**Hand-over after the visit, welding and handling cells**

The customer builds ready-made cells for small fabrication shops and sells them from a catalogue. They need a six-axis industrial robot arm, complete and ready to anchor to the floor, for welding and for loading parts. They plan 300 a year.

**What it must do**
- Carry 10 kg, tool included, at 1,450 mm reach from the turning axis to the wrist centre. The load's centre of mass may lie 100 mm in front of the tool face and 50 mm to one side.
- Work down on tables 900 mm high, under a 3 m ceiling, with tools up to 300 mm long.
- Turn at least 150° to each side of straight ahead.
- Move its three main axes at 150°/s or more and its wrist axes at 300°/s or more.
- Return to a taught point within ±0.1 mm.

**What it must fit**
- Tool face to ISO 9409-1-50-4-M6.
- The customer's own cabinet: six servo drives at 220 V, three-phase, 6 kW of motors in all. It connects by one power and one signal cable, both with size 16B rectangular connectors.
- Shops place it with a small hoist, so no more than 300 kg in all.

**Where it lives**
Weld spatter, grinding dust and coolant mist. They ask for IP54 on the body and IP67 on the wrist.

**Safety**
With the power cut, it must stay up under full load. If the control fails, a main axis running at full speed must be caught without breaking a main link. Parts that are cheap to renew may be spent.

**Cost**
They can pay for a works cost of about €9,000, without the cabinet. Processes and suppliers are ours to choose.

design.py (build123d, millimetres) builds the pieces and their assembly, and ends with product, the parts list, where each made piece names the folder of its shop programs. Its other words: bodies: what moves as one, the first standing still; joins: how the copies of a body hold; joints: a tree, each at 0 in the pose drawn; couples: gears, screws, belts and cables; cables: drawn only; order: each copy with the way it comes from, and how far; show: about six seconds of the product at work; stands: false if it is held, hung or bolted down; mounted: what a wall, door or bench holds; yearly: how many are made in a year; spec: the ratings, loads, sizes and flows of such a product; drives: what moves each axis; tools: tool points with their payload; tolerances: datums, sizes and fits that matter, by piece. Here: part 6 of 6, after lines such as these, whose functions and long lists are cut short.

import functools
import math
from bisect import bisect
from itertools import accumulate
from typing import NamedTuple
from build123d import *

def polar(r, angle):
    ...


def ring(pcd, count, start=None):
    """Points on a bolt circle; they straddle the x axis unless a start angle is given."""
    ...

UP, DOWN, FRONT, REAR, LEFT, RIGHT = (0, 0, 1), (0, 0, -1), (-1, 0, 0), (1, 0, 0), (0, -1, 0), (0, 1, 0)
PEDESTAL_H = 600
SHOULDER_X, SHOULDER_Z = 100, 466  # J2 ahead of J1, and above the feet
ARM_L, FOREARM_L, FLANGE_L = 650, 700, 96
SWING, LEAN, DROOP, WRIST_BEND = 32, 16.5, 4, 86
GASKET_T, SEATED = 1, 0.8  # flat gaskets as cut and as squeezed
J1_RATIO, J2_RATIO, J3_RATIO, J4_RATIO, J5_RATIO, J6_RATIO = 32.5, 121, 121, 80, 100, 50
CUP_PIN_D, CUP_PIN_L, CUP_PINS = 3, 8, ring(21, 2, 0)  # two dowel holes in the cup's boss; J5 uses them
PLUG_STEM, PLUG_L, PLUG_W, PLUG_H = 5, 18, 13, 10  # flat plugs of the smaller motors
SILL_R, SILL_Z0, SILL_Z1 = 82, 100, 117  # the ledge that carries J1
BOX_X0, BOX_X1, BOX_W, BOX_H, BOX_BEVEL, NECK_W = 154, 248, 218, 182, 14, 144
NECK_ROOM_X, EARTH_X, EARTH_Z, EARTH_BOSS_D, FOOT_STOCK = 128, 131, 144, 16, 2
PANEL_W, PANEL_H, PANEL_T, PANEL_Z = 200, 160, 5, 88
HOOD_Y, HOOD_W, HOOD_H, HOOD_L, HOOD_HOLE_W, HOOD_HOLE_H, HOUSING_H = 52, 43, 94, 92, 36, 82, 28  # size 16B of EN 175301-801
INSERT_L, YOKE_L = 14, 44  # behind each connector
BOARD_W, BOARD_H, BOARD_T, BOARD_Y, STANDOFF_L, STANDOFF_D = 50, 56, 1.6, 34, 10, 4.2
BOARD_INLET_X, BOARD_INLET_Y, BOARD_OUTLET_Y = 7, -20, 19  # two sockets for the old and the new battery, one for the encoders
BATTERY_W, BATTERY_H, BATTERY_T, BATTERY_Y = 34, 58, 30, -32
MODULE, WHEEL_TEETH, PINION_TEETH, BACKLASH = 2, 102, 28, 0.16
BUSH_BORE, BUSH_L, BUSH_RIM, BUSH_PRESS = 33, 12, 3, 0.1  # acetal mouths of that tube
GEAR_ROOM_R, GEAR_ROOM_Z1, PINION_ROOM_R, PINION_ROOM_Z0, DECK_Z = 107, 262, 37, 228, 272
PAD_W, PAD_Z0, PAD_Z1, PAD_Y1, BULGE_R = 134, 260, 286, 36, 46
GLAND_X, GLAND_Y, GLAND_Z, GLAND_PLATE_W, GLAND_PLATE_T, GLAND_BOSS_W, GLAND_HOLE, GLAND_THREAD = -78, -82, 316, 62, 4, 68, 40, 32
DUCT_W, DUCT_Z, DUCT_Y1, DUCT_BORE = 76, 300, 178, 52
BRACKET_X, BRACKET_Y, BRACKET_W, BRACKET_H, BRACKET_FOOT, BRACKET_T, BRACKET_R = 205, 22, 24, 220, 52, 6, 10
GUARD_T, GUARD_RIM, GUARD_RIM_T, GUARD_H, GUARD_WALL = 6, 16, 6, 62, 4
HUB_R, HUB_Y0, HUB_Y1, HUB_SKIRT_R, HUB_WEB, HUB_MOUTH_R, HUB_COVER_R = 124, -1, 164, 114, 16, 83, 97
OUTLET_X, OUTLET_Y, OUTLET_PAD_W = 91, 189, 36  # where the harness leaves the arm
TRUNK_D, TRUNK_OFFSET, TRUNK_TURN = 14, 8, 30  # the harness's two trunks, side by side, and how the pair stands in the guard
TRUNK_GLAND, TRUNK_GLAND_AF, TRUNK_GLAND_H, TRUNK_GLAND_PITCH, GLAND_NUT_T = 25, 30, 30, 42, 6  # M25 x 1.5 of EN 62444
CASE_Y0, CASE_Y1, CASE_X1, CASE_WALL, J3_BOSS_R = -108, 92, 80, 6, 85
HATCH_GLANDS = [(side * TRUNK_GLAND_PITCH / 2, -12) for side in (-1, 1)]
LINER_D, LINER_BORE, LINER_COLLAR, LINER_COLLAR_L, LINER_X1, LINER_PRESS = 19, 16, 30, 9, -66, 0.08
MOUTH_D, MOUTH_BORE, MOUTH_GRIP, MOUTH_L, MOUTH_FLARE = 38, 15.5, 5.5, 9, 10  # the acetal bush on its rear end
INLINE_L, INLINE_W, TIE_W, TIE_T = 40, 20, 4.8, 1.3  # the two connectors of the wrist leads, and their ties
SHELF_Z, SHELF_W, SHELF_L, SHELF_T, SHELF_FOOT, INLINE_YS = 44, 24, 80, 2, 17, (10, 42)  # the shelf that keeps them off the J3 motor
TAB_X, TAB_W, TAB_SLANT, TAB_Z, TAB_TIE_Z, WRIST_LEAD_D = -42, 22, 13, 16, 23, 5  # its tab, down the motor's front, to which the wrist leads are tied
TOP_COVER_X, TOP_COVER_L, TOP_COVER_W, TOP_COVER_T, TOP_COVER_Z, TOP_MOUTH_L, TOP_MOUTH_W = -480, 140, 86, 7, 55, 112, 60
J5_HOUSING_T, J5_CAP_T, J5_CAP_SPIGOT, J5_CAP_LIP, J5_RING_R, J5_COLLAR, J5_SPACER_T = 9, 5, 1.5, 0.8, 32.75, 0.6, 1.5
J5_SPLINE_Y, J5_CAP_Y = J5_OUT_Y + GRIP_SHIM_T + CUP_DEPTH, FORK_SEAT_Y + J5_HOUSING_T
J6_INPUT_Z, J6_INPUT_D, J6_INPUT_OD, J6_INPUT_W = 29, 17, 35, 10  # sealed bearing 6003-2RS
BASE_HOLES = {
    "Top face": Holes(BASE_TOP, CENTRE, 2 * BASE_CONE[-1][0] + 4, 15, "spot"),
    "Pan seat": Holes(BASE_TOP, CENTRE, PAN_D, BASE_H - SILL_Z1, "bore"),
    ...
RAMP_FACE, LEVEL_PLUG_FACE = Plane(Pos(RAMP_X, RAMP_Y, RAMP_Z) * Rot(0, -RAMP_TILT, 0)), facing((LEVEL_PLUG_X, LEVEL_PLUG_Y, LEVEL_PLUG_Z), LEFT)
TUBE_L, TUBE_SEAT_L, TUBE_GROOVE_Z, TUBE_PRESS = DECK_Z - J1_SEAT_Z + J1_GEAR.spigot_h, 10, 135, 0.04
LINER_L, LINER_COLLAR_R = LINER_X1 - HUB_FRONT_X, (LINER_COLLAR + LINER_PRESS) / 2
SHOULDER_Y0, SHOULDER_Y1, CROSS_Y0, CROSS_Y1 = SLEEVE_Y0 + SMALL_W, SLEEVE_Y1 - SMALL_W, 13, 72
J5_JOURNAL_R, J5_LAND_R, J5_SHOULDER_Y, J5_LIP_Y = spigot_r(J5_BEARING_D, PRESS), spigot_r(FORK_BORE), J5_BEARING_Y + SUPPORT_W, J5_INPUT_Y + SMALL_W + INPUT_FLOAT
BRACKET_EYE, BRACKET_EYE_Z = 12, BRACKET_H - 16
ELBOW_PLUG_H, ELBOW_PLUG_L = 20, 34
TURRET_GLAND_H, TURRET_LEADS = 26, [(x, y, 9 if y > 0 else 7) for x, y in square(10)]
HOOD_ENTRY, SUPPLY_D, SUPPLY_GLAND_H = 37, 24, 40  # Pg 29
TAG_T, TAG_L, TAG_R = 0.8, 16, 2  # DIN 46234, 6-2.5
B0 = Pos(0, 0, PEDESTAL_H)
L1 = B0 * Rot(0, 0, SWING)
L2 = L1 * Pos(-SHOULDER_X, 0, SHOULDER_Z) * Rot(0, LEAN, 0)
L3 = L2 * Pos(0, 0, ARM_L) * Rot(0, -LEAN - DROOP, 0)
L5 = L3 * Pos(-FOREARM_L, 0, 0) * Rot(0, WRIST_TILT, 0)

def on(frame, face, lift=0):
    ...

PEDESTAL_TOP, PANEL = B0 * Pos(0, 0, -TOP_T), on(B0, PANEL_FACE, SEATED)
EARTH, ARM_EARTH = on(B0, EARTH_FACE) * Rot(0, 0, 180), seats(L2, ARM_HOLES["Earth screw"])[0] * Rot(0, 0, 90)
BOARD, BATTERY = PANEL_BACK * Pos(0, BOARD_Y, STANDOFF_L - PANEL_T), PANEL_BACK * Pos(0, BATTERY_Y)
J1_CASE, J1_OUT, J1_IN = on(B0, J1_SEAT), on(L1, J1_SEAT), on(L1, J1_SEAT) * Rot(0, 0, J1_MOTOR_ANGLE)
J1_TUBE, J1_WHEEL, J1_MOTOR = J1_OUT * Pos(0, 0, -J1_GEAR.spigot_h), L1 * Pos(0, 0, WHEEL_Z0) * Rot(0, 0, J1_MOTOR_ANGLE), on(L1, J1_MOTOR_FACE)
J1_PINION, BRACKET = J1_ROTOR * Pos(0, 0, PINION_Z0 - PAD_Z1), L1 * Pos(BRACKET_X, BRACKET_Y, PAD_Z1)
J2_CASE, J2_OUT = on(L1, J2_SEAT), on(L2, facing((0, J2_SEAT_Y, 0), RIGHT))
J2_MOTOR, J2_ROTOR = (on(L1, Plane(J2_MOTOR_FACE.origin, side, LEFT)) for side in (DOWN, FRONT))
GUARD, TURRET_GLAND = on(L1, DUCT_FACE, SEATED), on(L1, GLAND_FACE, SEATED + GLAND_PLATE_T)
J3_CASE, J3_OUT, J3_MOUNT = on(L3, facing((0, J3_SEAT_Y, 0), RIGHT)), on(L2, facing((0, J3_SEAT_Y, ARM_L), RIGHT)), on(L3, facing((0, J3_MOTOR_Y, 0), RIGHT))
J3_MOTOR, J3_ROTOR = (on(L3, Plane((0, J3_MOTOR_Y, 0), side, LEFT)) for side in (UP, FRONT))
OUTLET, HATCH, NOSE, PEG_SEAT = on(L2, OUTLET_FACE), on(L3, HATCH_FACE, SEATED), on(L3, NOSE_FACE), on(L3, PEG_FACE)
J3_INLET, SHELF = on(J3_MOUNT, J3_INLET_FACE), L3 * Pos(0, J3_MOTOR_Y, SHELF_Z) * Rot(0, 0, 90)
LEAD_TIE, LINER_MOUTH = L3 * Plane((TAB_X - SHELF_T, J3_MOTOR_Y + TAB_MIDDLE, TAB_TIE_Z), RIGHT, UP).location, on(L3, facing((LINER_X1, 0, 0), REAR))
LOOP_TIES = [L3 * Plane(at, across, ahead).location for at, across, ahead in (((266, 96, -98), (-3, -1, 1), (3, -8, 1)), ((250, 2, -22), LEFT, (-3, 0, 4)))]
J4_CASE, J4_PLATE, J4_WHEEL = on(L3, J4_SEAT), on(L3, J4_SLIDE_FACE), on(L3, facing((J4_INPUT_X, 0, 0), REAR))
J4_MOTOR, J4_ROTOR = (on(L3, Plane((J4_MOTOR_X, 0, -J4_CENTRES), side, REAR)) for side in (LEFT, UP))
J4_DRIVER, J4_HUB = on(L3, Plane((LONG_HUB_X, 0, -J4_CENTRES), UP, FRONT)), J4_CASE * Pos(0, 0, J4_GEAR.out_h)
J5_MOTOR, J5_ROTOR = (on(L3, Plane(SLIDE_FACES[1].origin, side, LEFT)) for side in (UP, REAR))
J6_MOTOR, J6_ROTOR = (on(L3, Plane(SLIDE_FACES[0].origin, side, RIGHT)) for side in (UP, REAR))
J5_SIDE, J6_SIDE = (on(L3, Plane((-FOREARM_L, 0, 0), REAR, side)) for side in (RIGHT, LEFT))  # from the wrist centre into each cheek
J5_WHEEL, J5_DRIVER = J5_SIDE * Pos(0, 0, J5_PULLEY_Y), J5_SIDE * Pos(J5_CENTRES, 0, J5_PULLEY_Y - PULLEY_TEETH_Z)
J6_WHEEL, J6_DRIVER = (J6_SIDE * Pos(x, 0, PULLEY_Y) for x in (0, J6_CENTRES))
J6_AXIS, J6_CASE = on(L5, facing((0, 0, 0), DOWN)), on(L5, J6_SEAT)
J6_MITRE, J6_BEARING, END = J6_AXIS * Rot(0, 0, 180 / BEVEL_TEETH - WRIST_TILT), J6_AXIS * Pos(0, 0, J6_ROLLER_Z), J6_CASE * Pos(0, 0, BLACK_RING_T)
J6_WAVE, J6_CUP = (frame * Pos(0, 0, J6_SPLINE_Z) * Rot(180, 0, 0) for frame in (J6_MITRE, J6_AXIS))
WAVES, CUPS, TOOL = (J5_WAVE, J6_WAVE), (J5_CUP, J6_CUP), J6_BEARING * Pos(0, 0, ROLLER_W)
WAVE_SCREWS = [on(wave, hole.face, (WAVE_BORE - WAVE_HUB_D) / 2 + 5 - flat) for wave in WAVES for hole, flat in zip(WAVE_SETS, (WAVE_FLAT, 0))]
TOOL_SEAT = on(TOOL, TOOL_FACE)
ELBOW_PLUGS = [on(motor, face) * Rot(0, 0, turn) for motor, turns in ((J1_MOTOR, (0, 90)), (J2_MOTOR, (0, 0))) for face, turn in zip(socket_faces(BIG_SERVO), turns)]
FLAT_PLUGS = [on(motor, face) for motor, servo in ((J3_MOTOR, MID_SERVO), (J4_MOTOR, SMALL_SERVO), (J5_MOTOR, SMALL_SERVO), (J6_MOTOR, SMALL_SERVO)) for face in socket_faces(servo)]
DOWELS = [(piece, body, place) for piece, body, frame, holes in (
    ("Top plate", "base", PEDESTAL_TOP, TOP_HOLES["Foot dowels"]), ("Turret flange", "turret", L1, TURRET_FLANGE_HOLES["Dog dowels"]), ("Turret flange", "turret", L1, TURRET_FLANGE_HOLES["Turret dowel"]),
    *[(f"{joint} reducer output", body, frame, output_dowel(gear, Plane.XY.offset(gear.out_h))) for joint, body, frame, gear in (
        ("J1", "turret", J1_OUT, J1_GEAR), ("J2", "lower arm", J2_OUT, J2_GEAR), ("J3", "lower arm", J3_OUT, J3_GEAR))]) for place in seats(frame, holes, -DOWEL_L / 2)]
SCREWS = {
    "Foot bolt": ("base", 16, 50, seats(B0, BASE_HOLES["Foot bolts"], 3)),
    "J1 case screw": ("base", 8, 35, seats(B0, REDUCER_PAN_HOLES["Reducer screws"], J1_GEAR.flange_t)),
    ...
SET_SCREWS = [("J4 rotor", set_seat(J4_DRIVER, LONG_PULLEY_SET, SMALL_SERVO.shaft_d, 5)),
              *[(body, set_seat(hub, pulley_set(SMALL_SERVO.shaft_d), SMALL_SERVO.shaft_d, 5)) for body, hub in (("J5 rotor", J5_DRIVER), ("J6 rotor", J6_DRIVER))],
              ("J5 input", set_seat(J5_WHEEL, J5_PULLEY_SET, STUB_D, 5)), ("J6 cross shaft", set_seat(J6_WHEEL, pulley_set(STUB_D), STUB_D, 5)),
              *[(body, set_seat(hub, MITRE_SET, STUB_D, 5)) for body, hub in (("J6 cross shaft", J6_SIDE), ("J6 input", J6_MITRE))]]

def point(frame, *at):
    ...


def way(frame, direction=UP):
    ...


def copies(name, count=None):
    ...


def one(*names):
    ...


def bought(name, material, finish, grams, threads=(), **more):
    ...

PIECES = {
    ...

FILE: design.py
    "Cup pin": {"bought": f"ISO2338 {CUP_PIN_D}x{CUP_PIN_L}"},
    "Cup diamond pin": bought(f"hardened and ground diamond locating pin {CUP_PIN_D} x {CUP_PIN_L}, head g6, shank p6, steel", "hardened steel, 60 HRC", "ground steel", 0.4),
    "Tool dowel": {"bought": "ISO2338 6x12"},
    "Pinion set screw": {"bought": "ISO4026 M6x8"},
    "Set screw": {"bought": "ISO4026 M4x5"},
    "Wave generator screw": {"bought": "ISO4026 M3x5"},
}

BODIES = {
    "base": one("Base"),
    "turret": one("J1 reducer output", "Cable tube", *copies("Tube bush", 2), "Tube O-ring", "Carrier O-ring", "Turret flange", "Turret O-ring", "J2 O-ring", "J2 vent plug", "Turret", "Stop dog",
                  *copies("Large motor stator", 2), *copies("Motor O-ring", 2), *copies("Power elbow plug", 2), *copies("Encoder elbow plug", 2),
                  *copies("Grease nipple", 2), "Cable bracket", "Bracket grommet", "Gland plate gasket", "Gland plate", "Turret gland", "Stop post", "Buffer", "Forward buffer", "Level plug", "J2 reducer case",
                  "Duct gasket", "Guard plate", *copies("Guard grommet", 2), "Guard gasket", "Guard cover"),
    "lower arm": one("J2 reducer output", "Lower arm", *copies("Lug plug", 2), "Hub cover", "Hub grommet", "Head cover", *copies("Arm gland", 2), "J3 reducer output",
                     "J2 pressure ring", "J3 pressure ring", "Carrier O-ring-2", "Head O-ring", *copies("Drain plug", 3)[1:], "Earth terminal-2", "Earth washer-2"),
    "elbow": one("J3 reducer case", "J3 motor flange", "J3 O-ring", "J3 motor O-ring", "J3 motor stator", "Nipple extension", "Grease nipple-3", "Connector shelf",
                 "Wrist power connector", "Wrist signal connector", *copies("Cable tie", 2), "Lead tie",
                 "Elbow housing", "Lid gasket", "Elbow lid", "Hatch gasket", "Hatch plate", *copies("Hatch gland", 2), *copies("Gland nut", 2), *copies("Loop tie", 2), "Stop peg", "Peg sleeve",
                 "J4 reducer case", "Small motor stator", "Motor plate", *copies("Flat power plug", 2), *copies("Flat encoder plug", 2), "Forearm bearing outer ring", "Nose ring", "Nose O-ring", "J4 seal", "J4 belt"),
    "forearm": one("J4 reducer output", "J4 shim", "Forearm hub", "Hub dowel", "Forearm bearing inner ring", "Seal sleeve", *copies("Forearm washer", 8),
                   "Forearm", "Liner", "Liner bush", "Fork plug", *copies("Side cover gasket", 2), *copies("Side cover", 2), "Top cover gasket", "Top cover",
                   *copies("Small motor stator", 3)[1:], *copies("Motor plate", 3)[1:], *copies("Flat power plug", 4)[2:], *copies("Flat encoder plug", 4)[2:],
                   "J5 belt", "J6 belt", "J5 housing", "J5 circular spline", "J5 O-ring", "J5 cap", "J5 bearing inner ring",
                   "Bearing sleeve", "Support shim", "Support bearing inner ring", *copies("Shaft bearing outer ring", 3)),
    "wrist": one("Wrist body", "J5 flexspline", "Friction shim", "Cup pin", "Cup diamond pin", "Cup clamp", "Pilot bearing outer ring", "J5 bearing outer ring", *copies("J5 seal", 2), "Support bearing outer ring", "Wrist grease plug", *copies("Wrist vent plug", 2),
                 "J6 circular spline", "J6 input bearing outer ring", "J6 bearing outer ring", *copies("J6 O-ring", 2), "J6 clamp ring", "End ring", "J6 seal"),
    "flange": one("J6 hub", "J6 flexspline", "Friction shim-2", "Cup clamp-2", "Pilot bearing outer ring-2", "J6 bearing inner ring", "Tool flange", "Tool dowel", "Pointer holder", "Pointer"),
    "J1 input": one("J1 reducer input", "Centre gear"),
    "J1 rotor": one("Large motor rotor", "Pinion", "Pinion set screw"),
    "J2 rotor": one("Large motor rotor-2", "J2 reducer input"),
    "J3 rotor": one("J3 motor rotor", "J3 reducer input"),
    "J4 input": one("J4 reducer input", "J4 pulley"),
    "J4 rotor": one("Small motor rotor", "J4 motor pulley"),
    "J5 input": one("J5 input shaft", "J5 wave generator", "Circlip", *copies("Wave generator screw", 2), "Pilot bearing inner ring", "Shaft bearing inner ring-3", "J5 pulley spacer", "Key-4", "J5 pulley"),
    "J5 rotor": one("Small motor rotor-2", "Motor pulley"),
    "J6 input": one("J6 input shaft", "J6 wave generator", "Circlip-2", *copies("Wave generator screw", 4)[2:], "Pilot bearing inner ring-2", "J6 input bearing inner ring", "Shim-3", "Key-3", "Mitre gear-2"),
    "J6 cross shaft": one("Cross shaft", "Mitre gear", "Wrist pulley", *copies("Key", 2), *copies("Shim", 2), *copies("Shaft bearing inner ring", 2)),
    "J6 rotor": one("Small motor rotor-3", "Motor pulley-2"),
}
for name, (body, *_) in SCREWS.items():
    BODIES[body] += copies(name)
for name, (body, _) in zip(copies("Set screw", len(SET_SCREWS)), SET_SCREWS):
    BODIES[body].append(name)
for name, (_, body, _) in zip(copies("Dowel", len(DOWELS)), DOWELS):
    BODIES[body].append(name)


def hinge(name, parent, body, frame, travel=None):
    return {"name": name, "type": "hinge", "on": parent, "moves": body, "at": point(frame), "axis": way(frame), **({"range": list(travel)} if travel else {})}


J1_SWING, J2_FORWARD, J2_BACK, J3_CLOSED, J3_TRAVEL, J4_ROLL, J5_BEND, J6_ROLL = 165, 135, 75, 25, 253, 180, 130, 360  # from the zero marks
# J3 runs from a 25 degree fold to 98 degrees past straight. The controller ends each range.
# A few degrees beyond either end, J1 meets its stop block, J2 a buffer and J3 its peg; each takes the loaded arm at full speed.
J3_FOLD = J3_CLOSED - (90 - LEAN - DROOP)
JOINTS = [
    hinge("J1", "base", "turret", J1_CASE, (-J1_SWING - SWING, J1_SWING - SWING)),
    hinge("J2", "turret", "lower arm", J2_CASE, (-J2_FORWARD - LEAN, J2_BACK - LEAN)),
    hinge("J3", "lower arm", "elbow", J3_CASE, (J3_FOLD, J3_FOLD + J3_TRAVEL)),
    hinge("J4", "elbow", "forearm", J4_CASE, (-J4_ROLL, J4_ROLL)),
    hinge("J5", "forearm", "wrist", J5_SIDE * Pos(0, 0, J5_SHOULDER_Y), (WRIST_BEND - J5_BEND, WRIST_BEND + J5_BEND)),
    hinge("J6", "wrist", "flange", J6_CASE, (-J6_ROLL, J6_ROLL)),
    *[hinge(body, parent, body, frame) for body, parent, frame in (
        ("J1 input", "turret", J1_CASE), ("J1 rotor", "turret", J1_MOTOR), ("J2 rotor", "turret", J2_CASE), ("J3 rotor", "elbow", J3_CASE), ("J4 input", "elbow", J4_CASE), ("J4 rotor", "elbow", J4_DRIVER),
        ("J5 input", "forearm", J5_SIDE * Pos(0, 0, J5_CAP_Y + J5_CAP_T)), ("J5 rotor", "forearm", J5_DRIVER), ("J6 input", "wrist", J6_AXIS * Pos(0, 0, J6_INPUT_Z + J6_INPUT_W / 2)),
        ("J6 cross shaft", "wrist", J6_SIDE * Pos(0, 0, SHOULDER_Y1)), ("J6 rotor", "forearm", J6_DRIVER))],
]


def geared(follows, joint, ratio, parts=("reducer input", "reducer output")):
    return {"follows": follows, "drive": joint, "ratio": ratio, "between": one(*[f"{joint} {part}" for part in parts]), "unit": True}


COUPLES = [
    geared("J1 input", "J1", J1_RATIO - 1),  # counted against the turret, which turns the same way
    {"follows": "J1 rotor", "drive": "J1 input", "ratio": -WHEEL_TEETH / PINION_TEETH, "between": one("Pinion", "Centre gear")},
    geared("J2 rotor", "J2", J2_RATIO),
    geared("J3 rotor", "J3", -J3_RATIO),
    geared("J4 input", "J4", -J4_RATIO),
    {"follows": "J4 rotor", "drive": "J4 input", "between": one("J4 motor pulley", "J4 pulley"), "belt": "J4 belt-1"},
    geared("J5 input", "J5", -J5_RATIO, ("wave generator", "flexspline")),
    {"follows": "J5 rotor", "drive": "J5 input", "between": one("Motor pulley", "J5 pulley"), "belt": "J5 belt-1"},
    geared("J6 input", "J6", -J6_RATIO, ("wave generator", "flexspline")),
    {"follows": "J6 cross shaft", "drive": "J6 input", "ratio": -1, "between": copies("Mitre gear", 2)},
    {"follows": "J6 rotor", "drive": "J6 cross shaft", "between": one("Motor pulley-2", "Wrist pulley"), "belt": "J6 belt-1"},  # it also turns by the angle of J5
]

# Each rating is the lesser of the reducer's own and of the motor's torque x ratio x 0.8.
# The forearm's bearing bears 1166 N m. With the payload it carries 125 at rest, 310 when the brakes close and 480 at the peak torque of J3.
DRIVES = [{"joint": joint, "by": [f"{title} stator-{k}", f"{title} rotor-{k}"], "rated": rated, "peak": peak, "speed": speed, "brake": True, **more} for joint, title, k, rated, peak, speed, more in (
    ("J1", "Large motor", 1, 490, 1225, 175, {}), ("J2", "Large motor", 2, 617, 1830, 175, {}), ("J3", "J3 motor", 1, 231, 690, 185, {}),
    ("J4", "Small motor", 1, 34, 74, 330, {}), ("J5", "Small motor", 2, 31, 70, 360, {}), ("J6", "Small motor", 3, 16, 34, 600, {"with": "J5"}))]

JOINS = [
    ["Column-1", "Floor plate-1", "weld"], ["Top plate-1", "Column-1", "weld"], ["Rating plate-1", "Base-1", "glue"], ["J6 input bearing outer ring-1", "Wrist body-1", "glue"],
    *[[*one(*pair), "tie"] for pair in (("Cable tie-1", "Connector shelf"), ("Cable tie-2", "Connector shelf"), ("Lead tie", "Connector shelf"), ("Wrist power connector", "Cable tie-1"), ("Wrist signal connector", "Cable tie-2"))],
    *[[*one(piece, seat), "press"] for piece, seat in (
        ("Stop dowel", "Base"), ("Cable tube", "J1 reducer output"), ("Liner", "Forearm hub"), ("J4 seal", "Nose ring"), *[(seal, "Wrist body") for seal in copies("J5 seal", 2)], ("J6 seal", "End ring"), ("Tool dowel", "Tool flange"),
        ("Fork plug", "Forearm"), ("Peg sleeve", "Stop peg"), *[(grommet, "Guard plate") for grommet in copies("Guard grommet", 2)], ("Bracket grommet", "Cable bracket"), ("Support bearing outer ring", "Wrist body"),
        ("Seal sleeve", "Forearm hub"), ("Hub dowel", "Forearm hub"), *[(bush, "Cable tube") for bush in copies("Tube bush", 2)], *zip(copies("Dowel", len(DOWELS)), [piece for piece, _, _ in DOWELS]),
        *[(plug, "Lower arm") for plug in copies("Lug plug", 2)], *[(post, "Connector plate") for post in copies("Standoff", 4)],
        *[(race, "Bearing sleeve") for race in copies("Shaft bearing outer ring", 2)], *[(race, "Cross shaft") for race in copies("Shaft bearing inner ring", 2)],
        ("Pan seal", "Reducer pan"), ("Liner bush", "Liner"), ("J5 bearing outer ring", "Wrist body"), ("Shaft bearing inner ring-3", "J5 input shaft"), ("J6 input bearing inner ring", "J6 input shaft"),
        *zip(copies("Pilot bearing outer ring", 2), copies("Cup clamp", 2)), ("Cup pin", "Wrist body"), ("Cup diamond pin", "Wrist body"),
        *[pair for kind in ("power", "encoder") for pair in zip(copies(f"Flat {kind} plug", 4), ("J3 motor stator", *copies("Small motor stator", 3)))])],
]


# ---- Order of assembly


def put(names, frame, travel, direction=UP):
    """Copies that come to their place from `direction` in `frame`."""
    return {"put": [name if name[0] == "@" else one(name)[0] for name in ([names] if isinstance(names, str) else names)], "from": way(frame, direction), "travel": travel}


def first(*names):
    return {"put": one(*names)}


def fasten(name, more=2):
    _, _, length, places = SCREWS[name]
    return put(copies(name), places[0], length + more)


def along(name, frame, *moves):
    """A copy that reaches its place by several straight moves, listed from there outward."""
    return {"put": one(name), "path": [way(frame, move) for move in moves]}


def group(name, *steps):
    return {"group": name, "steps": list(steps)}


def unit(joint):
    return [f"{joint} reducer {part}" for part in ("case", "output", "input")]


def set_screw(k):
    return put(f"Set screw-{k}", SET_SCREWS[k - 1][1], 14)


def small_drive(joint, k, motor_at, pulley):
    """A small motor on its plate, with its pulley."""
    return group(f"{joint} motor", first(f"Small motor stator-{k}", f"Small motor rotor-{k}"), put(f"Motor plate-{k}", motor_at, 40, DOWN), fasten(f"{joint} motor screw"), put(pulley, motor_at, 40, DOWN), set_screw(k))


def wave_steps(joint, k):
    """A wave generator onto its input shaft."""
    return [put(f"{joint} wave generator", WAVES[k - 1], 35, DOWN), put(f"Circlip-{k}", WAVES[k - 1], 20, DOWN), *[put(f"Wave generator screw-{n}", WAVE_SCREWS[n - 1], 10) for n in (2 * k - 1, 2 * k)]]


def cup_steps(joint, k):
    """A flexspline onto its seat, under its clamp."""
    return [group(f"{joint} cup clamp", first(f"Cup clamp-{k}"), put(rings("Pilot bearing", k), CUPS[k - 1], 10)),
            *[put(name, CUPS[k - 1], 50) for name in (f"Friction shim-{k}", f"{joint} flexspline", f"@{joint} cup clamp")], fasten(f"{joint} output screw", 30)]


def rings(bearing, k=1):
    return [f"{bearing} {side} ring-{k}" for side in ("inner", "outer")]


def laid(name, how="wound"):
    """A band that is laid in place. With the motor slid inward, a belt slides onto the side of a pulley that has no flange; a spring balance then draws it tight."""
    return {"put": one(name), "in_place": how}


ELBOW_PLUG_NAMES = [f"{kind} elbow plug-{k}" for k in (1, 2) for kind in ("Power", "Encoder")]
FLAT_PLUG_NAMES = [f"Flat {kind} plug-{k}" for k in (1, 2, 3, 4) for kind in ("power", "encoder")]
ORDER = [
    first("Floor plate"), put("Column", B0, 30), put("Top plate", B0, 30), put(["Dowel-1", "Dowel-2"], B0, 20),

    # J1 is built up to the turret on a bench, where a straight driver reaches the turret's screws from below. It then goes into the base, and the base onto the pedestal.
    group("J1 reducer", first(*unit("J1")), put("Cable tube", B0, TUBE_L + 10, DOWN), put("Tube bush", B0, 20, DOWN), put(["Tube bush-2", "Dowel-6"], B0, 20)),
    group("turret flange", first("Turret flange"), put("Dowel-5", B0, 20), put("Stop dog", B0, 20, DOWN), fasten("Dog screw"),
          put(["Dowel-3", "Dowel-4"], B0, 25, DOWN), put("Carrier O-ring", B0, 20, DOWN)),  # the dog is screwed on first, and its two dowel holes are reamed through both pieces
    group("J1", first("Reducer pan"), put(["Pan seal", "Pan O-ring"], B0, 40), put("@J1 reducer", B0, 60), fasten("J1 case screw"), put("@turret flange", B0, 90), fasten("J1 carrier screw"), put("Turret O-ring", B0, 70),
          put("Centre gear", B0, 50), fasten("Centre gear screw"), put("Tube O-ring", B0, 20), put("Turret", B0, 70), fasten("Turret screw", 100)),
    group("base", first("Base"), put("Earth terminal", EARTH, 130), put("Earth washer", EARTH, 130), fasten("Earth screw", 120),
          put("Stop dowel", B0, 20), put("Stop block", B0, 25), put(["Stop washer", "Rating plate"], B0, 10), fasten("Stop bolt"), put("@J1", B0, 100), fasten("Pan screw", 100), put("Drain plug", B0, 25, RIGHT)),
    put("@base", B0, 30), *[along(piece, B0, (0, 0, 55), (0, y, 0)) for name in ("Foot washer", "Foot bolt") for piece, (_, y) in zip(copies(name, 4), BASE_HOLES["Foot bolts"].at)],
    group("J1 motor", first("Large motor stator", "Large motor rotor"), put("Pinion", J1_MOTOR, 60, DOWN), put("Pinion set screw", J1_PINION, 20, RIGHT)),
    put("Motor O-ring", B0, 20), put("@J1 motor", B0, 80), fasten("J1 motor screw"), put(["Grease nipple", "Stop post"], B0, 30), put("Buffer", B0, 20),
    put("Forward buffer", on(L1, RAMP_FACE), 25), put("Level plug", L1, 20, LEFT),

    group("J2 reducer", first(*unit("J2")[:2]), put("Dowel-7", J2_CASE, 20)),  # the dowel is pressed on the bench, with the output's back on the anvil
    put("J2 O-ring", J2_CASE, 40), put("@J2 reducer", J2_CASE, 40), fasten("J2 case screw"), put(["Motor O-ring-2", "Grease nipple-2", "J2 vent plug"], J2_MOTOR, 40),
    group("J2 motor", first("Large motor stator-2", "Large motor rotor-2"), put("J2 reducer input", J2_CASE, 40), fasten("J2 draw bolt", 12)),
    put("@J2 motor", J2_MOTOR, 130), fasten("J2 motor screw"),
    group("lower arm", first("Lower arm"), put(copies("Lug plug", 2), L2, 15, LEFT), put(["Drain plug-2", "Drain plug-3", *copies("Arm gland", 2)], OUTLET, 20), fasten("Zero mark screw"),
          put(["Carrier O-ring-2", "Head O-ring"], L2, 70, LEFT)),
    put("@lower arm", J2_CASE, 200), put("J2 pressure ring", J2_CASE, 100), fasten("J2 carrier screw"),

    group("J4 reducer", first(*unit("J4")), put("J4 pulley", J4_WHEEL, 20), fasten("J4 pulley screw")),
    group("nose ring", first("Nose ring"), put("J4 seal", NOSE, 20), put("Nose O-ring", NOSE, 10, DOWN)),
    small_drive("J4", 1, J4_MOTOR, "J4 motor pulley"),
    group("forearm hub", first("Forearm hub"), put(["Forearm bearing inner ring", "Forearm bearing outer ring"], NOSE, 45), put("Seal sleeve", NOSE, 30), put("Liner", NOSE, LINER_L + 10), put("Hub dowel", NOSE, 15)),
    group("J3 motor", first("J3 motor flange"), put("J3 motor O-ring", J3_MOTOR, 20), put("J3 O-ring", J3_CASE, 10), put(["J3 motor stator", "J3 motor rotor"], J3_MOTOR, 50), fasten("J3 motor screw"),
          put("J3 reducer input", J3_CASE, 30), fasten("J3 draw bolt", 12), put("Connector shelf", J3_MOTOR, 20), fasten("Shelf screw")),
    group("J3 reducer", first(*unit("J3")[:2]), put("Dowel-8", J3_CASE, 20)),
    group("elbow", first("Elbow housing"), put("@J4 reducer", NOSE, 100), fasten("J4 case screw"), put("J4 shim", NOSE, 30), put("@forearm hub", NOSE, 110),
          put("@nose ring", NOSE, 30), fasten("Nose ring screw"), fasten("J4 output screw"),  # the bearing is clamped first, and the output is screwed to the hub where that then stands
          put("@J4 motor", HATCH, 190), laid("J4 belt"), fasten("J4 plate screw"),  # the belt is laid and gauged through the open J3 bore
          along("Liner bush", L3, (MOUTH_GRIP + 45, 0, 0), (0, 130, 0)), put("@J3 motor", J3_CASE, 180), put("@J3 reducer", J3_CASE, 50), fasten("J3 case screw"), put("Nipple extension", J3_INLET, 40), put("Grease nipple-3", J3_INLET, 15),
          put("Stop peg", PEG_SEAT, 40), put("Peg sleeve", PEG_SEAT, 50)),
    put("@elbow", J3_CASE, 90, DOWN), put("J3 pressure ring", J3_CASE, 60), fasten("J3 carrier screw"),

    put("Forearm", NOSE, 30), put(copies("Forearm washer", 8), NOSE, 30), fasten("Forearm screw"), put("Fork plug", NOSE, 20),
    group("wrist body", first("Wrist body"), put(["Wrist grease plug", *copies("Wrist vent plug", 2)], L5, 15, FRONT), put(["Cup pin", "Cup diamond pin"], J5_SIDE, 25), put(rings("J5 bearing"), J5_SIDE, 25), put("J5 seal", J5_SIDE, 20),
          put("J5 seal-2", J6_SIDE, 20)),
    group("J5 housing", first("J5 housing"), put(["J5 circular spline", "J5 O-ring"], J5_SIDE, 20), fasten("J5 spline screw")),
    group("J5 input", first("J5 input shaft"), *wave_steps("J5", 1), put(rings("Shaft bearing", 3), J5_SIDE, 25), put("J5 cap", J5_SIDE, 30),
          put("J5 pulley spacer", J5_SIDE, 20), put("Key-4", J5_SIDE, 10, REAR), put("J5 pulley", J5_SIDE, 20), set_screw(4)),
    put("@wrist body", NOSE, 130), put("@J5 housing", J5_SIDE, 50), *cup_steps("J5", 1), put("@J5 input", J5_SIDE, 50), fasten("J5 case screw"),
    put(rings("Support bearing"), J6_SIDE, 45),
    group("cross shaft", first("Bearing sleeve"), put(["Shaft bearing inner ring-2", "Shaft bearing outer ring-2"], J6_SIDE, 15), put("Cross shaft", J6_SIDE, 60, DOWN),
          put(["Shaft bearing inner ring", "Shaft bearing outer ring"], J6_SIDE, 30, DOWN), put("Shim", J6_SIDE, 25, DOWN), put("Shim-2", J6_SIDE, 25), put(copies("Key", 2), J6_SIDE, 10, REAR),
          put("Mitre gear", J6_SIDE, 25, DOWN), set_screw(6), put("Wrist pulley", J6_SIDE, 30), set_screw(5), put("Support shim", J6_SIDE, 30, DOWN)),
    put("@cross shaft", J6_SIDE, 70), fasten("Sleeve screw"),
    group("J6 input", first("J6 input shaft"), *wave_steps("J6", 2), put(rings("J6 input bearing"), J6_WAVE, 35), put("Shim-3", J6_WAVE, 25), put("Key-3", J6_WAVE, 10, REAR), put("Mitre gear-2", J6_WAVE, 25), set_screw(7)),
    group("tool flange", first("Tool flange"), put("Tool dowel", TOOL, 15)),
    group("J6 output", first("J6 hub"), *cup_steps("J6", 2), put(rings("J6 bearing"), J6_AXIS, 30), put("@tool flange", TOOL, 20), fasten("Tool flange screw")),
    group("clamp ring", first("J6 clamp ring"), put("J6 O-ring-2", J6_AXIS, 15, DOWN)), group("end ring", first("End ring"), put("J6 seal", END, 20, DOWN)),
    put(["J6 circular spline", "J6 O-ring"], J6_AXIS, 30), fasten("J6 spline screw"), put("@J6 input", J6_AXIS, 70), put("@J6 output", J6_AXIS, 40),
    put("@clamp ring", END, 40), put("@end ring", END, 30), fasten("End ring screw"),
    small_drive("J5", 2, J5_MOTOR, "Motor pulley"), put("@J5 motor", J5_SIDE, 140), laid("J5 belt"), fasten("J5 plate screw"),
    small_drive("J6", 3, J6_MOTOR, "Motor pulley-2"), put("@J6 motor", J6_SIDE, 140), laid("J6 belt"), fasten("J6 plate screw"),

    # The harness is made and tested on the connector plate. Its free ends carry crimp contacts in a draw sleeve.
    # They are drawn through the robot from the base outward, and through each gasket, plate and gland as that is fitted.
    group("connector plate", first("Connector plate"), put(copies("Standoff", 4), PANEL, 15), put("Battery board", BOARD, 15), fasten("Board screw"), put("Battery box", BATTERY, 15), fasten("Battery screw"),
          put(copies("Connector gasket", 2), PANEL, 10), put(["Power housing", "Signal housing"], PANEL, 70), fasten("Connector screw")),
    put("Connector plate gasket", PANEL, 10), put("@connector plate", PANEL, 70), fasten("Connector plate screw"),
    put("Gland plate gasket", TURRET_GLAND, 20), put("Gland plate", TURRET_GLAND, 20), fasten("Gland plate screw"), put("Turret gland", TURRET_GLAND, 20),
    group("bracket", first("Cable bracket"), put("Bracket grommet", L1, 15, REAR)), put("@bracket", B0, 20), fasten("Bracket screw"),
    put("Earth terminal-2", ARM_EARTH, 100), put("Earth washer-2", ARM_EARTH, 100), fasten("Arm earth screw", 90),
    group("hub cover", first("Hub cover"), put("Hub grommet", J2_CASE, 15)), put("@hub cover", J2_CASE, 30), fasten("Hub cover screw"),
    group("guard plate", first("Guard plate"), put(copies("Guard grommet", 2), GUARD, 15)), put("Duct gasket", GUARD, 20), put("@guard plate", GUARD, 30), fasten("Guard plate screw"),
    group("hatch", first("Hatch plate"), put(copies("Hatch gland", 2), HATCH, 15), put(copies("Gland nut", 2), HATCH, 15, DOWN)),
    put("Hatch gasket", HATCH, 20), put("@hatch", HATCH, 20), fasten("Hatch screw"), *[laid(tie, "tied") for tie in copies("Loop tie", 2)],

    # Only then are the contacts pushed into their plugs. The covers that follow have no cable through them.
    *[put(plug, place, 12) for plug, place in zip(ELBOW_PLUG_NAMES, ELBOW_PLUGS)],
    *[step for k, kind in ((2, "signal"), (1, "power")) for step in (along(f"Wrist {kind} connector", L3, (0, 0, 5), (0, -170, 0)), laid(f"Cable tie-{k}", "tied"))], laid("Lead tie", "tied"),
    *[along(plug, L3, (0, 0, 8), (0, -110, 0)) for plug in FLAT_PLUG_NAMES[:2]],
    *[along(plug, L3, (0, -8, 0), (0, 0, 12), (0, -90, 0)) for plug in FLAT_PLUG_NAMES[2:4]],
    *[along(plug, L3, (0, 0, 5.5), (TOP_COVER_X - (L3.inverse() * place).position.X, 0, 0), (0, 0, 40)) for plug, place in zip(FLAT_PLUG_NAMES[4:], FLAT_PLUGS[4:])],
    put("Top cover gasket", L3, 20), put("Top cover", L3, 20), fasten("Top cover screw"),
    put("Side cover gasket", J6_SIDE, 20), put("Side cover", J6_SIDE, 20), fasten("J6 cover screw"), put("Side cover gasket-2", J5_SIDE, 20), put("Side cover-2", J5_SIDE, 20), fasten("J5 cover screw"),
    put("Lid gasket", L3, 20, LEFT), put("Elbow lid", L3, 20, LEFT), fasten("Lid screw"), put("Head cover", J3_CASE, 20), fasten("Head cover screw"),
    put("Guard gasket", GUARD, 20), put("Guard cover", GUARD, 20), fasten("Guard cover screw"), put(["Power hood", "Signal hood"], PANEL, 20), put(copies("Supply gland", 2), PANEL, 20),
    put("Pointer holder", TOOL, 15), fasten("Tool screw"), put("Pointer", TOOL, 20),
]

# ---- Electrics. The cabinet, with the drives, the contactors and the two-channel stop circuit, is left out.
# Rail 1, motor power: 220 V three-phase from six drives, with earth, by the black cable and the power connector.
#   J1, J2: 10 A, 30 A peak, 1.5 mm2, by the 9 mm leads to their elbow plugs.
#   J3: 4.8 A, 14 A peak, 0.75 mm2. J4, J5, J6: 1.6 A, 4.8 A peak, 0.5 mm2. Their 24 cores (600 V ETFE, 1.6 and 1.35 across) and the lower arm's earth wire make one 14 mm trunk.
#   Behind the hatch its jacket ends, and each motor's six cores go on in a sleeve: 6 mm for J3, 5 mm for the others.
#   The fuses are in the cabinet, where each drive also limits its motor's current and trips on overload.
#   Earth goes by wires of its own to bare, milled faces of the base and of the lower arm, and by each power lead to its motor and so to turret, elbow and forearm.
# Rail 2, brakes: 24 V, 3 A in all, from six outputs of the cabinet, by one pair in each power lead. Each brake holds 1.5 times its motor's rated torque.
#   A stop cuts rails 1 and 2, and the brakes close. With the drives off, a hold-to-run button in the cabinet frees one chosen axis at a time.
# Rail 3, encoders: 5 V, 0.15 A each, with a shielded data pair to each drive, by the grey cable and the signal connector.
#   J1, J2 by the 7 mm leads; J3 to J6 by the other 14 mm trunk and a 5 mm lead each. No connector carries both this rail and rail 1.
#   Every plug of this rail differs in size or coding from those of rail 1, so that the two cannot be crossed.
# Rail 4, turn counters: 3.6 V, 0.6 mA in all, from the battery box through the battery board into the six encoder lines.
#   The battery is changed with the cabinet off: the new one is plugged in before the old one is drawn.


def cable(d, *legs, finish="black rubber"):
    """Each leg is a body, a frame and points in it. A point may carry its direction; else the cable runs on smoothly."""
    stations = [(body, frame, at) for body, frame, *points in legs for at in points]
    spots = [Vector(point(frame, *at[:3])) for _, frame, at in stations]
    through = []
    for k, (body, frame, at) in enumerate(stations):
        ahead = Vector(way(frame, at[3])) if at[3:] else (spots[k + 1] - spots[k]).normalized() + (spots[k] - spots[k - 1]).normalized()
        through.append([body, [round(v, 1) for v in spots[k]], [round(v, 3) for v in ahead.normalized()]])
    return {"d": d, "finish": finish, "through": through}


def plugged(body, plug, x, z):
    """The last leg, into the tail of a plug."""
    return body, plug, (x, 0, z, (-math.copysign(1, x), 0, 0))


POWER, SIGNAL = -1, 1  # the side on which each half of the harness starts
HOOD_X = BOX_X1 + PANEL_T + 2 * SEATED
INSERT_X, SUPPLY_X, TAIL = HOOD_X - INSERT_L, HOOD_X + HOOD_L, (ELBOW_PLUG_L - 10, ELBOW_PLUG_H)
SERVICE_LOOP = [(105, 48, 59), (31, 95, 26), (-48, 98, 22), (-70, 58, 32), (-32, 8, 51)]  # round the inside of the base
# The earth wire is 460 long and lies in two loose turns, so that it lets the connector plate out further than any other cable does
EARTH_COIL = [(EARTH_X + 10 + 5 * k, y - 6, EARTH_Z - 30 + z) for k, (y, z) in enumerate(2 * ring(60, 4, 180))]


def risen(side, level, x, y):
    """From the back of a connector and up the cable tube.

    The loop between them lets the connector plate be drawn out and turned, and shares the twist of J1 with the tube.
    """
    return [("base", B0, *[(INSERT_X - back, side * HOOD_Y, PANEL_Z + level, FRONT) for back in (0, YOKE_L)], *[(u, side * v, w + 0.6 * level) for u, v, w in SERVICE_LOOP], (x, y, SILL_Z1 - BUSH_RIM, UP)),
            ("turret", L1, (x, y, DECK_Z - 8, UP))]


def out_of_turret(x, z, *bends):
    return "turret", L1, *bends, (GLAND_X + x, GLAND_Y + 6, GLAND_Z + z, LEFT), (GLAND_X + x, GLAND_Y - SEATED - GLAND_PLATE_T - TURRET_GLAND_H, GLAND_Z + z, LEFT)


def in_hub(side):
    return side * TRUNK_OFFSET - 2, 107, 26


# The far part of the loop behind the elbow: each point between the trunks, and the step from it to the signal trunk
FAR_LOOP = [((200, 167, -35), (-6, 10, -14)), ((271, 157, 36), (-9, 12, -2)), ((327, 213, 62), (-7, 12, 1)), ((339, 273, 12), (0, 11, -3)), ((299, 264, -64), (7, 3, -5)), ((259, 180, -92), (8, 0, 1))]

def trunk(side):
    """Through the duct and the guard, up the lower arm, and round the loop behind the elbow.

    The guard's grommets and the glands of arm and hatch grip it. It twists for J2 along the arm, and the loop pays out for J3.
    The loop is over 900 long between its glands, and 635 or more up to its first tie; at J3's worst angle that part needs 610, with bends of four diameters.
    """
    s, gland, (y, z) = TRUNK_OFFSET * side, TRUNK_GLAND_PITCH / 2 * side, HATCH_GLANDS[side == SIGNAL]
    (across, high), rise = polar(s, TRUNK_TURN), SHOULDER_Z - DUCT_Z
    return cable(TRUNK_D, *risen(side, 24, -5, 7.3 * side),
                 ("turret", L1, (-3, 51, DUCT_Z + 14 - 0.9 * s, RIGHT), (s, 124, DUCT_Z + 8 - 0.3 * s), *[(across, DUCT_Y1 + SEATED + out, DUCT_Z + high, RIGHT) for out in (-2.5, GUARD_T + 2.5)],
                  *[(across - share * SHOULDER_X, DUCT_Y1 + GUARD_H - 7, DUCT_Z + share * rise + high, (-SHOULDER_X, 0, rise)) for share in (0.26, 0.75)],
                  *[(across - SHOULDER_X, DUCT_Y1 + SEATED + out, SHOULDER_Z + high, LEFT) for out in (GUARD_T + 2.5, -2.5)]),
                 ("lower arm", L2, (s, HUB_Y1 - 16, high / 2, LEFT), in_hub(side), (s - 24, 116, 130), (s - 18, 136, 260), (s - 10, 156, 390), (s - 4, 174, 520),
                  (s + 5, OUTLET_Y, ARM_L - 56 + s - gland, UP), (OUTLET_X - 30, OUTLET_Y, ARM_L - gland, REAR), (OUTLET_X + TRUNK_GLAND_H, OUTLET_Y, ARM_L - gland, REAR)),
                 ("elbow", L3, *[tuple(Vector(at) + Vector(step) * side) for at, step in FAR_LOOP]), ("elbow", LOOP_TIES[0], (-side * TRUNK_D / 2, 0, 0, UP)), ("elbow", L3, (280 + 7 * side, 26 + 9 * side, side - 73)),
                 ("elbow", LOOP_TIES[1], (-side * TRUNK_D / 2, 0, 0, UP)), ("elbow", L3, (203, y / 2, 0), (CASE_X1 + 40, y, z, FRONT), (JACKET_X, y, z, FRONT)))


JACKET_X, LEAD_PITCH = CASE_X1 - 6, 5.6
SLEEVES = {POWER: "#e8701c plastic", SIGNAL: "#2e8b3d plastic"}  # of the leads inside elbow and forearm


def fanned(side, y, z):
    """Where a lead leaves the trunk's jacket inside the hatch."""
    middle, high = HATCH_GLANDS[side == SIGNAL]
    return JACKET_X, middle + y * LEAD_PITCH / 2, high + z * LEAD_PITCH / 2, FRONT


def wrist_lead(side, place, plug):
    """To its connector on the shelf, which parts for a change of the J4 belt; from it down the tab, through the liner and along the forearm.

    The tie on the tab keeps it off the belt and takes its pull off the bell mouth. It twists for J4 along the liner and the forearm
    """
    end, middle, high = (L3.inverse() * plug).position, INLINE_YS[side == SIGNAL], SHELF_Z + SHELF_T + INLINE_W / 2 + 3 * place
    start, (y, z) = fanned(side, 1, -place), (way * WRIST_LEAD_D / 2 for way in (side, place))
    over = [(-46 - z, 27 + z, 59 + 2 * z)] if side == SIGNAL else []
    return [cable(WRIST_LEAD_D, ("elbow", L3, start, (40 - 3 * place, (start[1] + middle) / 2 + 11 + 3 * place, 50), (INLINE_L / 2, middle + 4 * place, high, FRONT)), finish=SLEEVES[side]),
            cable(WRIST_LEAD_D, ("elbow", L3, (-INLINE_L / 2, middle + 4 * place, high, FRONT), *over), ("elbow", LEAD_TIE, *[(y, WRIST_LEAD_D + z, up, DOWN) for up in (5, -1)]),
                  ("elbow", L3, (LINER_X1 - 4, y - 0.5, z - 1.2, FRONT)), ("forearm", L3, (-190, y, z, FRONT), (-290, end.Y / 2, 16 + 3 * (y + z)), (-398, 0.95 * end.Y, 35.5)),
                  plugged("forearm", plug, math.copysign(PLUG_L / 2, end.Y), PLUG_H / 2), finish=SLEEVES[side])]


def motor_lead(d, start, plug, *bends):
    return cable(d, ("elbow", L3, fanned(*start), *bends), plugged("elbow", plug, -PLUG_L / 2, PLUG_H / 2), finish=SLEEVES[start[0]])


CABLES = [
    *[cable(d, ("base", B0, (SUPPLY_X, y, PANEL_Z, REAR), (SUPPLY_X + 55, y, PANEL_Z, REAR), (500, y, 32 + rise), (reach - 8, y, -140), (reach, y, -300, DOWN), (reach + 10, y, -470), (reach + 150, y, d / 2 - PEDESTAL_H, REAR)), finish=finish)
      for d, y, rise, reach, finish in ((SUPPLY_D, -HOOD_Y, 0, 580, "black rubber"), (20, HOOD_Y, 26, 594, "#7d7f84 plastic"))],
    cable(9, *risen(POWER, 0, 6.3, -10), out_of_turret(-5, 5, (-12, -21, 306), (-62, -32, 320)),
          ("turret", L1, (-70, -152, 316), (-22, -169, 308), (-4, -155, 340), (-32, -146, 361, FRONT)), plugged("turret", ELBOW_PLUGS[2], *TAIL)),
    cable(7, *risen(SIGNAL, 0, 5.2, 11), out_of_turret(-5, -5, (12, -11, 303), (-17, -39, 304), (-64, -39, 309)),
          ("turret", L1, (-74, -160, 302), (-36, -192, 296), (2, -198, 326), (-30, -198, 361, FRONT)), plugged("turret", ELBOW_PLUGS[3], *TAIL)),
    cable(9, *risen(POWER, -24, 11.3, -2), out_of_turret(5, 5, (-8, -21, 315), (-56, -39, 324)),
          ("turret", L1, (-53, -139, 330), (-16, -118, 348), (24, -60, 366), (36, -10, 398), (70, 28, 410), (150, 50, 400), (200, 54, 394), (221, 18, 394, LEFT)), plugged("turret", ELBOW_PLUGS[0], *TAIL)),
    cable(7, *risen(SIGNAL, -24, 10.8, 6.3), out_of_turret(5, -5, (17, -13, 296), (-13, -46, 297), (-60, -47, 308)),
          ("turret", L1, (-47, -140, 305), (6, -122, 310), (32, -84, 350), (34, -30, 430), (80, 14, 478), (BRACKET_X - 20, BRACKET_Y, PAD_Z1 + BRACKET_EYE_Z, REAR),
           (BRACKET_X + 4, BRACKET_Y, PAD_Z1 + BRACKET_EYE_Z, REAR), (235, 1, 501), (223, -36, 513), (221, -59, 488, DOWN)), plugged("turret", ELBOW_PLUGS[1], *TAIL)),
    trunk(POWER),
    trunk(SIGNAL),
    motor_lead(6, (POWER, -1, 1), FLAT_PLUGS[0], (39, -17, 35), (19, -20, 46, FRONT)),
    motor_lead(5, (SIGNAL, -1, 1), FLAT_PLUGS[1], (48, -2, -5), (45, -36, 33)),
    motor_lead(5, (POWER, -1, -1), FLAT_PLUGS[2], (40, -51, -36), (15, -43, -41)),
    motor_lead(5, (SIGNAL, -1, -1), FLAT_PLUGS[3], (44, -13, -38), (19, -34, -49)),
    *[lead for route, plug in zip(((POWER, 1), (SIGNAL, 1), (POWER, -1), (SIGNAL, -1)), FLAT_PLUGS[4:]) for lead in wrist_lead(*route, plug)],
    cable(3.6, ("base", EARTH, (TAG_L, 0, TAG_R, REAR)), ("base", B0, *EARTH_COIL, (200, 6 - HOOD_Y, PANEL_Z + 44), (INSERT_X, -HOOD_Y, PANEL_Z + 36, REAR)), finish="#9acd32 plastic"),
    cable(3.6, ("lower arm", ARM_EARTH, (TAG_L, 0, TAG_R, REAR)), ("lower arm", L2, (-4, 88, 0), (*in_hub(POWER), (0, 1, 2))), finish="#9acd32 plastic"),  # it leaves the power trunk in the hub
    cable(3, ("base", BATTERY, (0, BATTERY_H / 2 - 8, BATTERY_T, UP), (-2, BATTERY_H / 2 + 4, BATTERY_T + 13)), ("base", BOARD, *[(-BOARD_INLET_X, BOARD_INLET_Y, z, DOWN) for z in (24, BOARD_T)])),
    cable(4, ("base", BOARD, (0, BOARD_OUTLET_Y, BOARD_T, UP), (0, BOARD_OUTLET_Y, 16, UP), (-26, 12, 34)), ("base", B0, (INSERT_X - 15, HOOD_Y, PANEL_Z + 36, REAR), (INSERT_X, HOOD_Y, PANEL_Z + 36, REAR))),
]

# The stop dog is screwed to its turret flange on the bench, their two dowel holes are reamed through both, and they stay a pair.
TOLERANCES = {"together": [["Turret flange", "Stop dog"]]}

product = {
    "name": "Six-axis industrial robot arm, 1,450 mm reach, 10 kg payload",
    "yearly": 300,
    "pieces": PIECES,
    "bodies": BODIES,
    "joins": JOINS,
    "joints": JOINTS,
    "couples": COUPLES,
    "drives": DRIVES,
    "tools": [{"on": "Tool flange-1", "at": point(TOOL_SEAT), "payload_kg": 10}],
    "cables": CABLES,
    "order": ORDER,
    "tolerances": TOLERANCES,
    "stands": False,
    "mounted": ["Floor plate-1"],
    "show": [
        {"move": {"J1": -32, "J2": -50, "J3": 25, "J5": 21}, "seconds": 1.2},
        {"move": {"J1": -110, "J2": -25, "J3": 45, "J4": 90, "J5": 50, "J6": 180}, "seconds": 1.3},
        {"move": {"J1": 60, "J2": -5, "J3": 60, "J4": -110, "J5": 140, "J6": -200}, "seconds": 1.6},
        {"move": {"J1": 45, "J2": -65, "J3": 25, "J4": 0, "J5": 36, "J6": 0}, "seconds": 1.1},
        {"move": {"J1": 0, "J2": 0, "J3": 0, "J4": 0, "J5": 0, "J6": 0}, "seconds": 1.1},
    ],
    "spec": {"grams": 259000, "volts": 220, "watts": 5350, "mates": [["Tool flange-1", "PCD 50"]]},
}
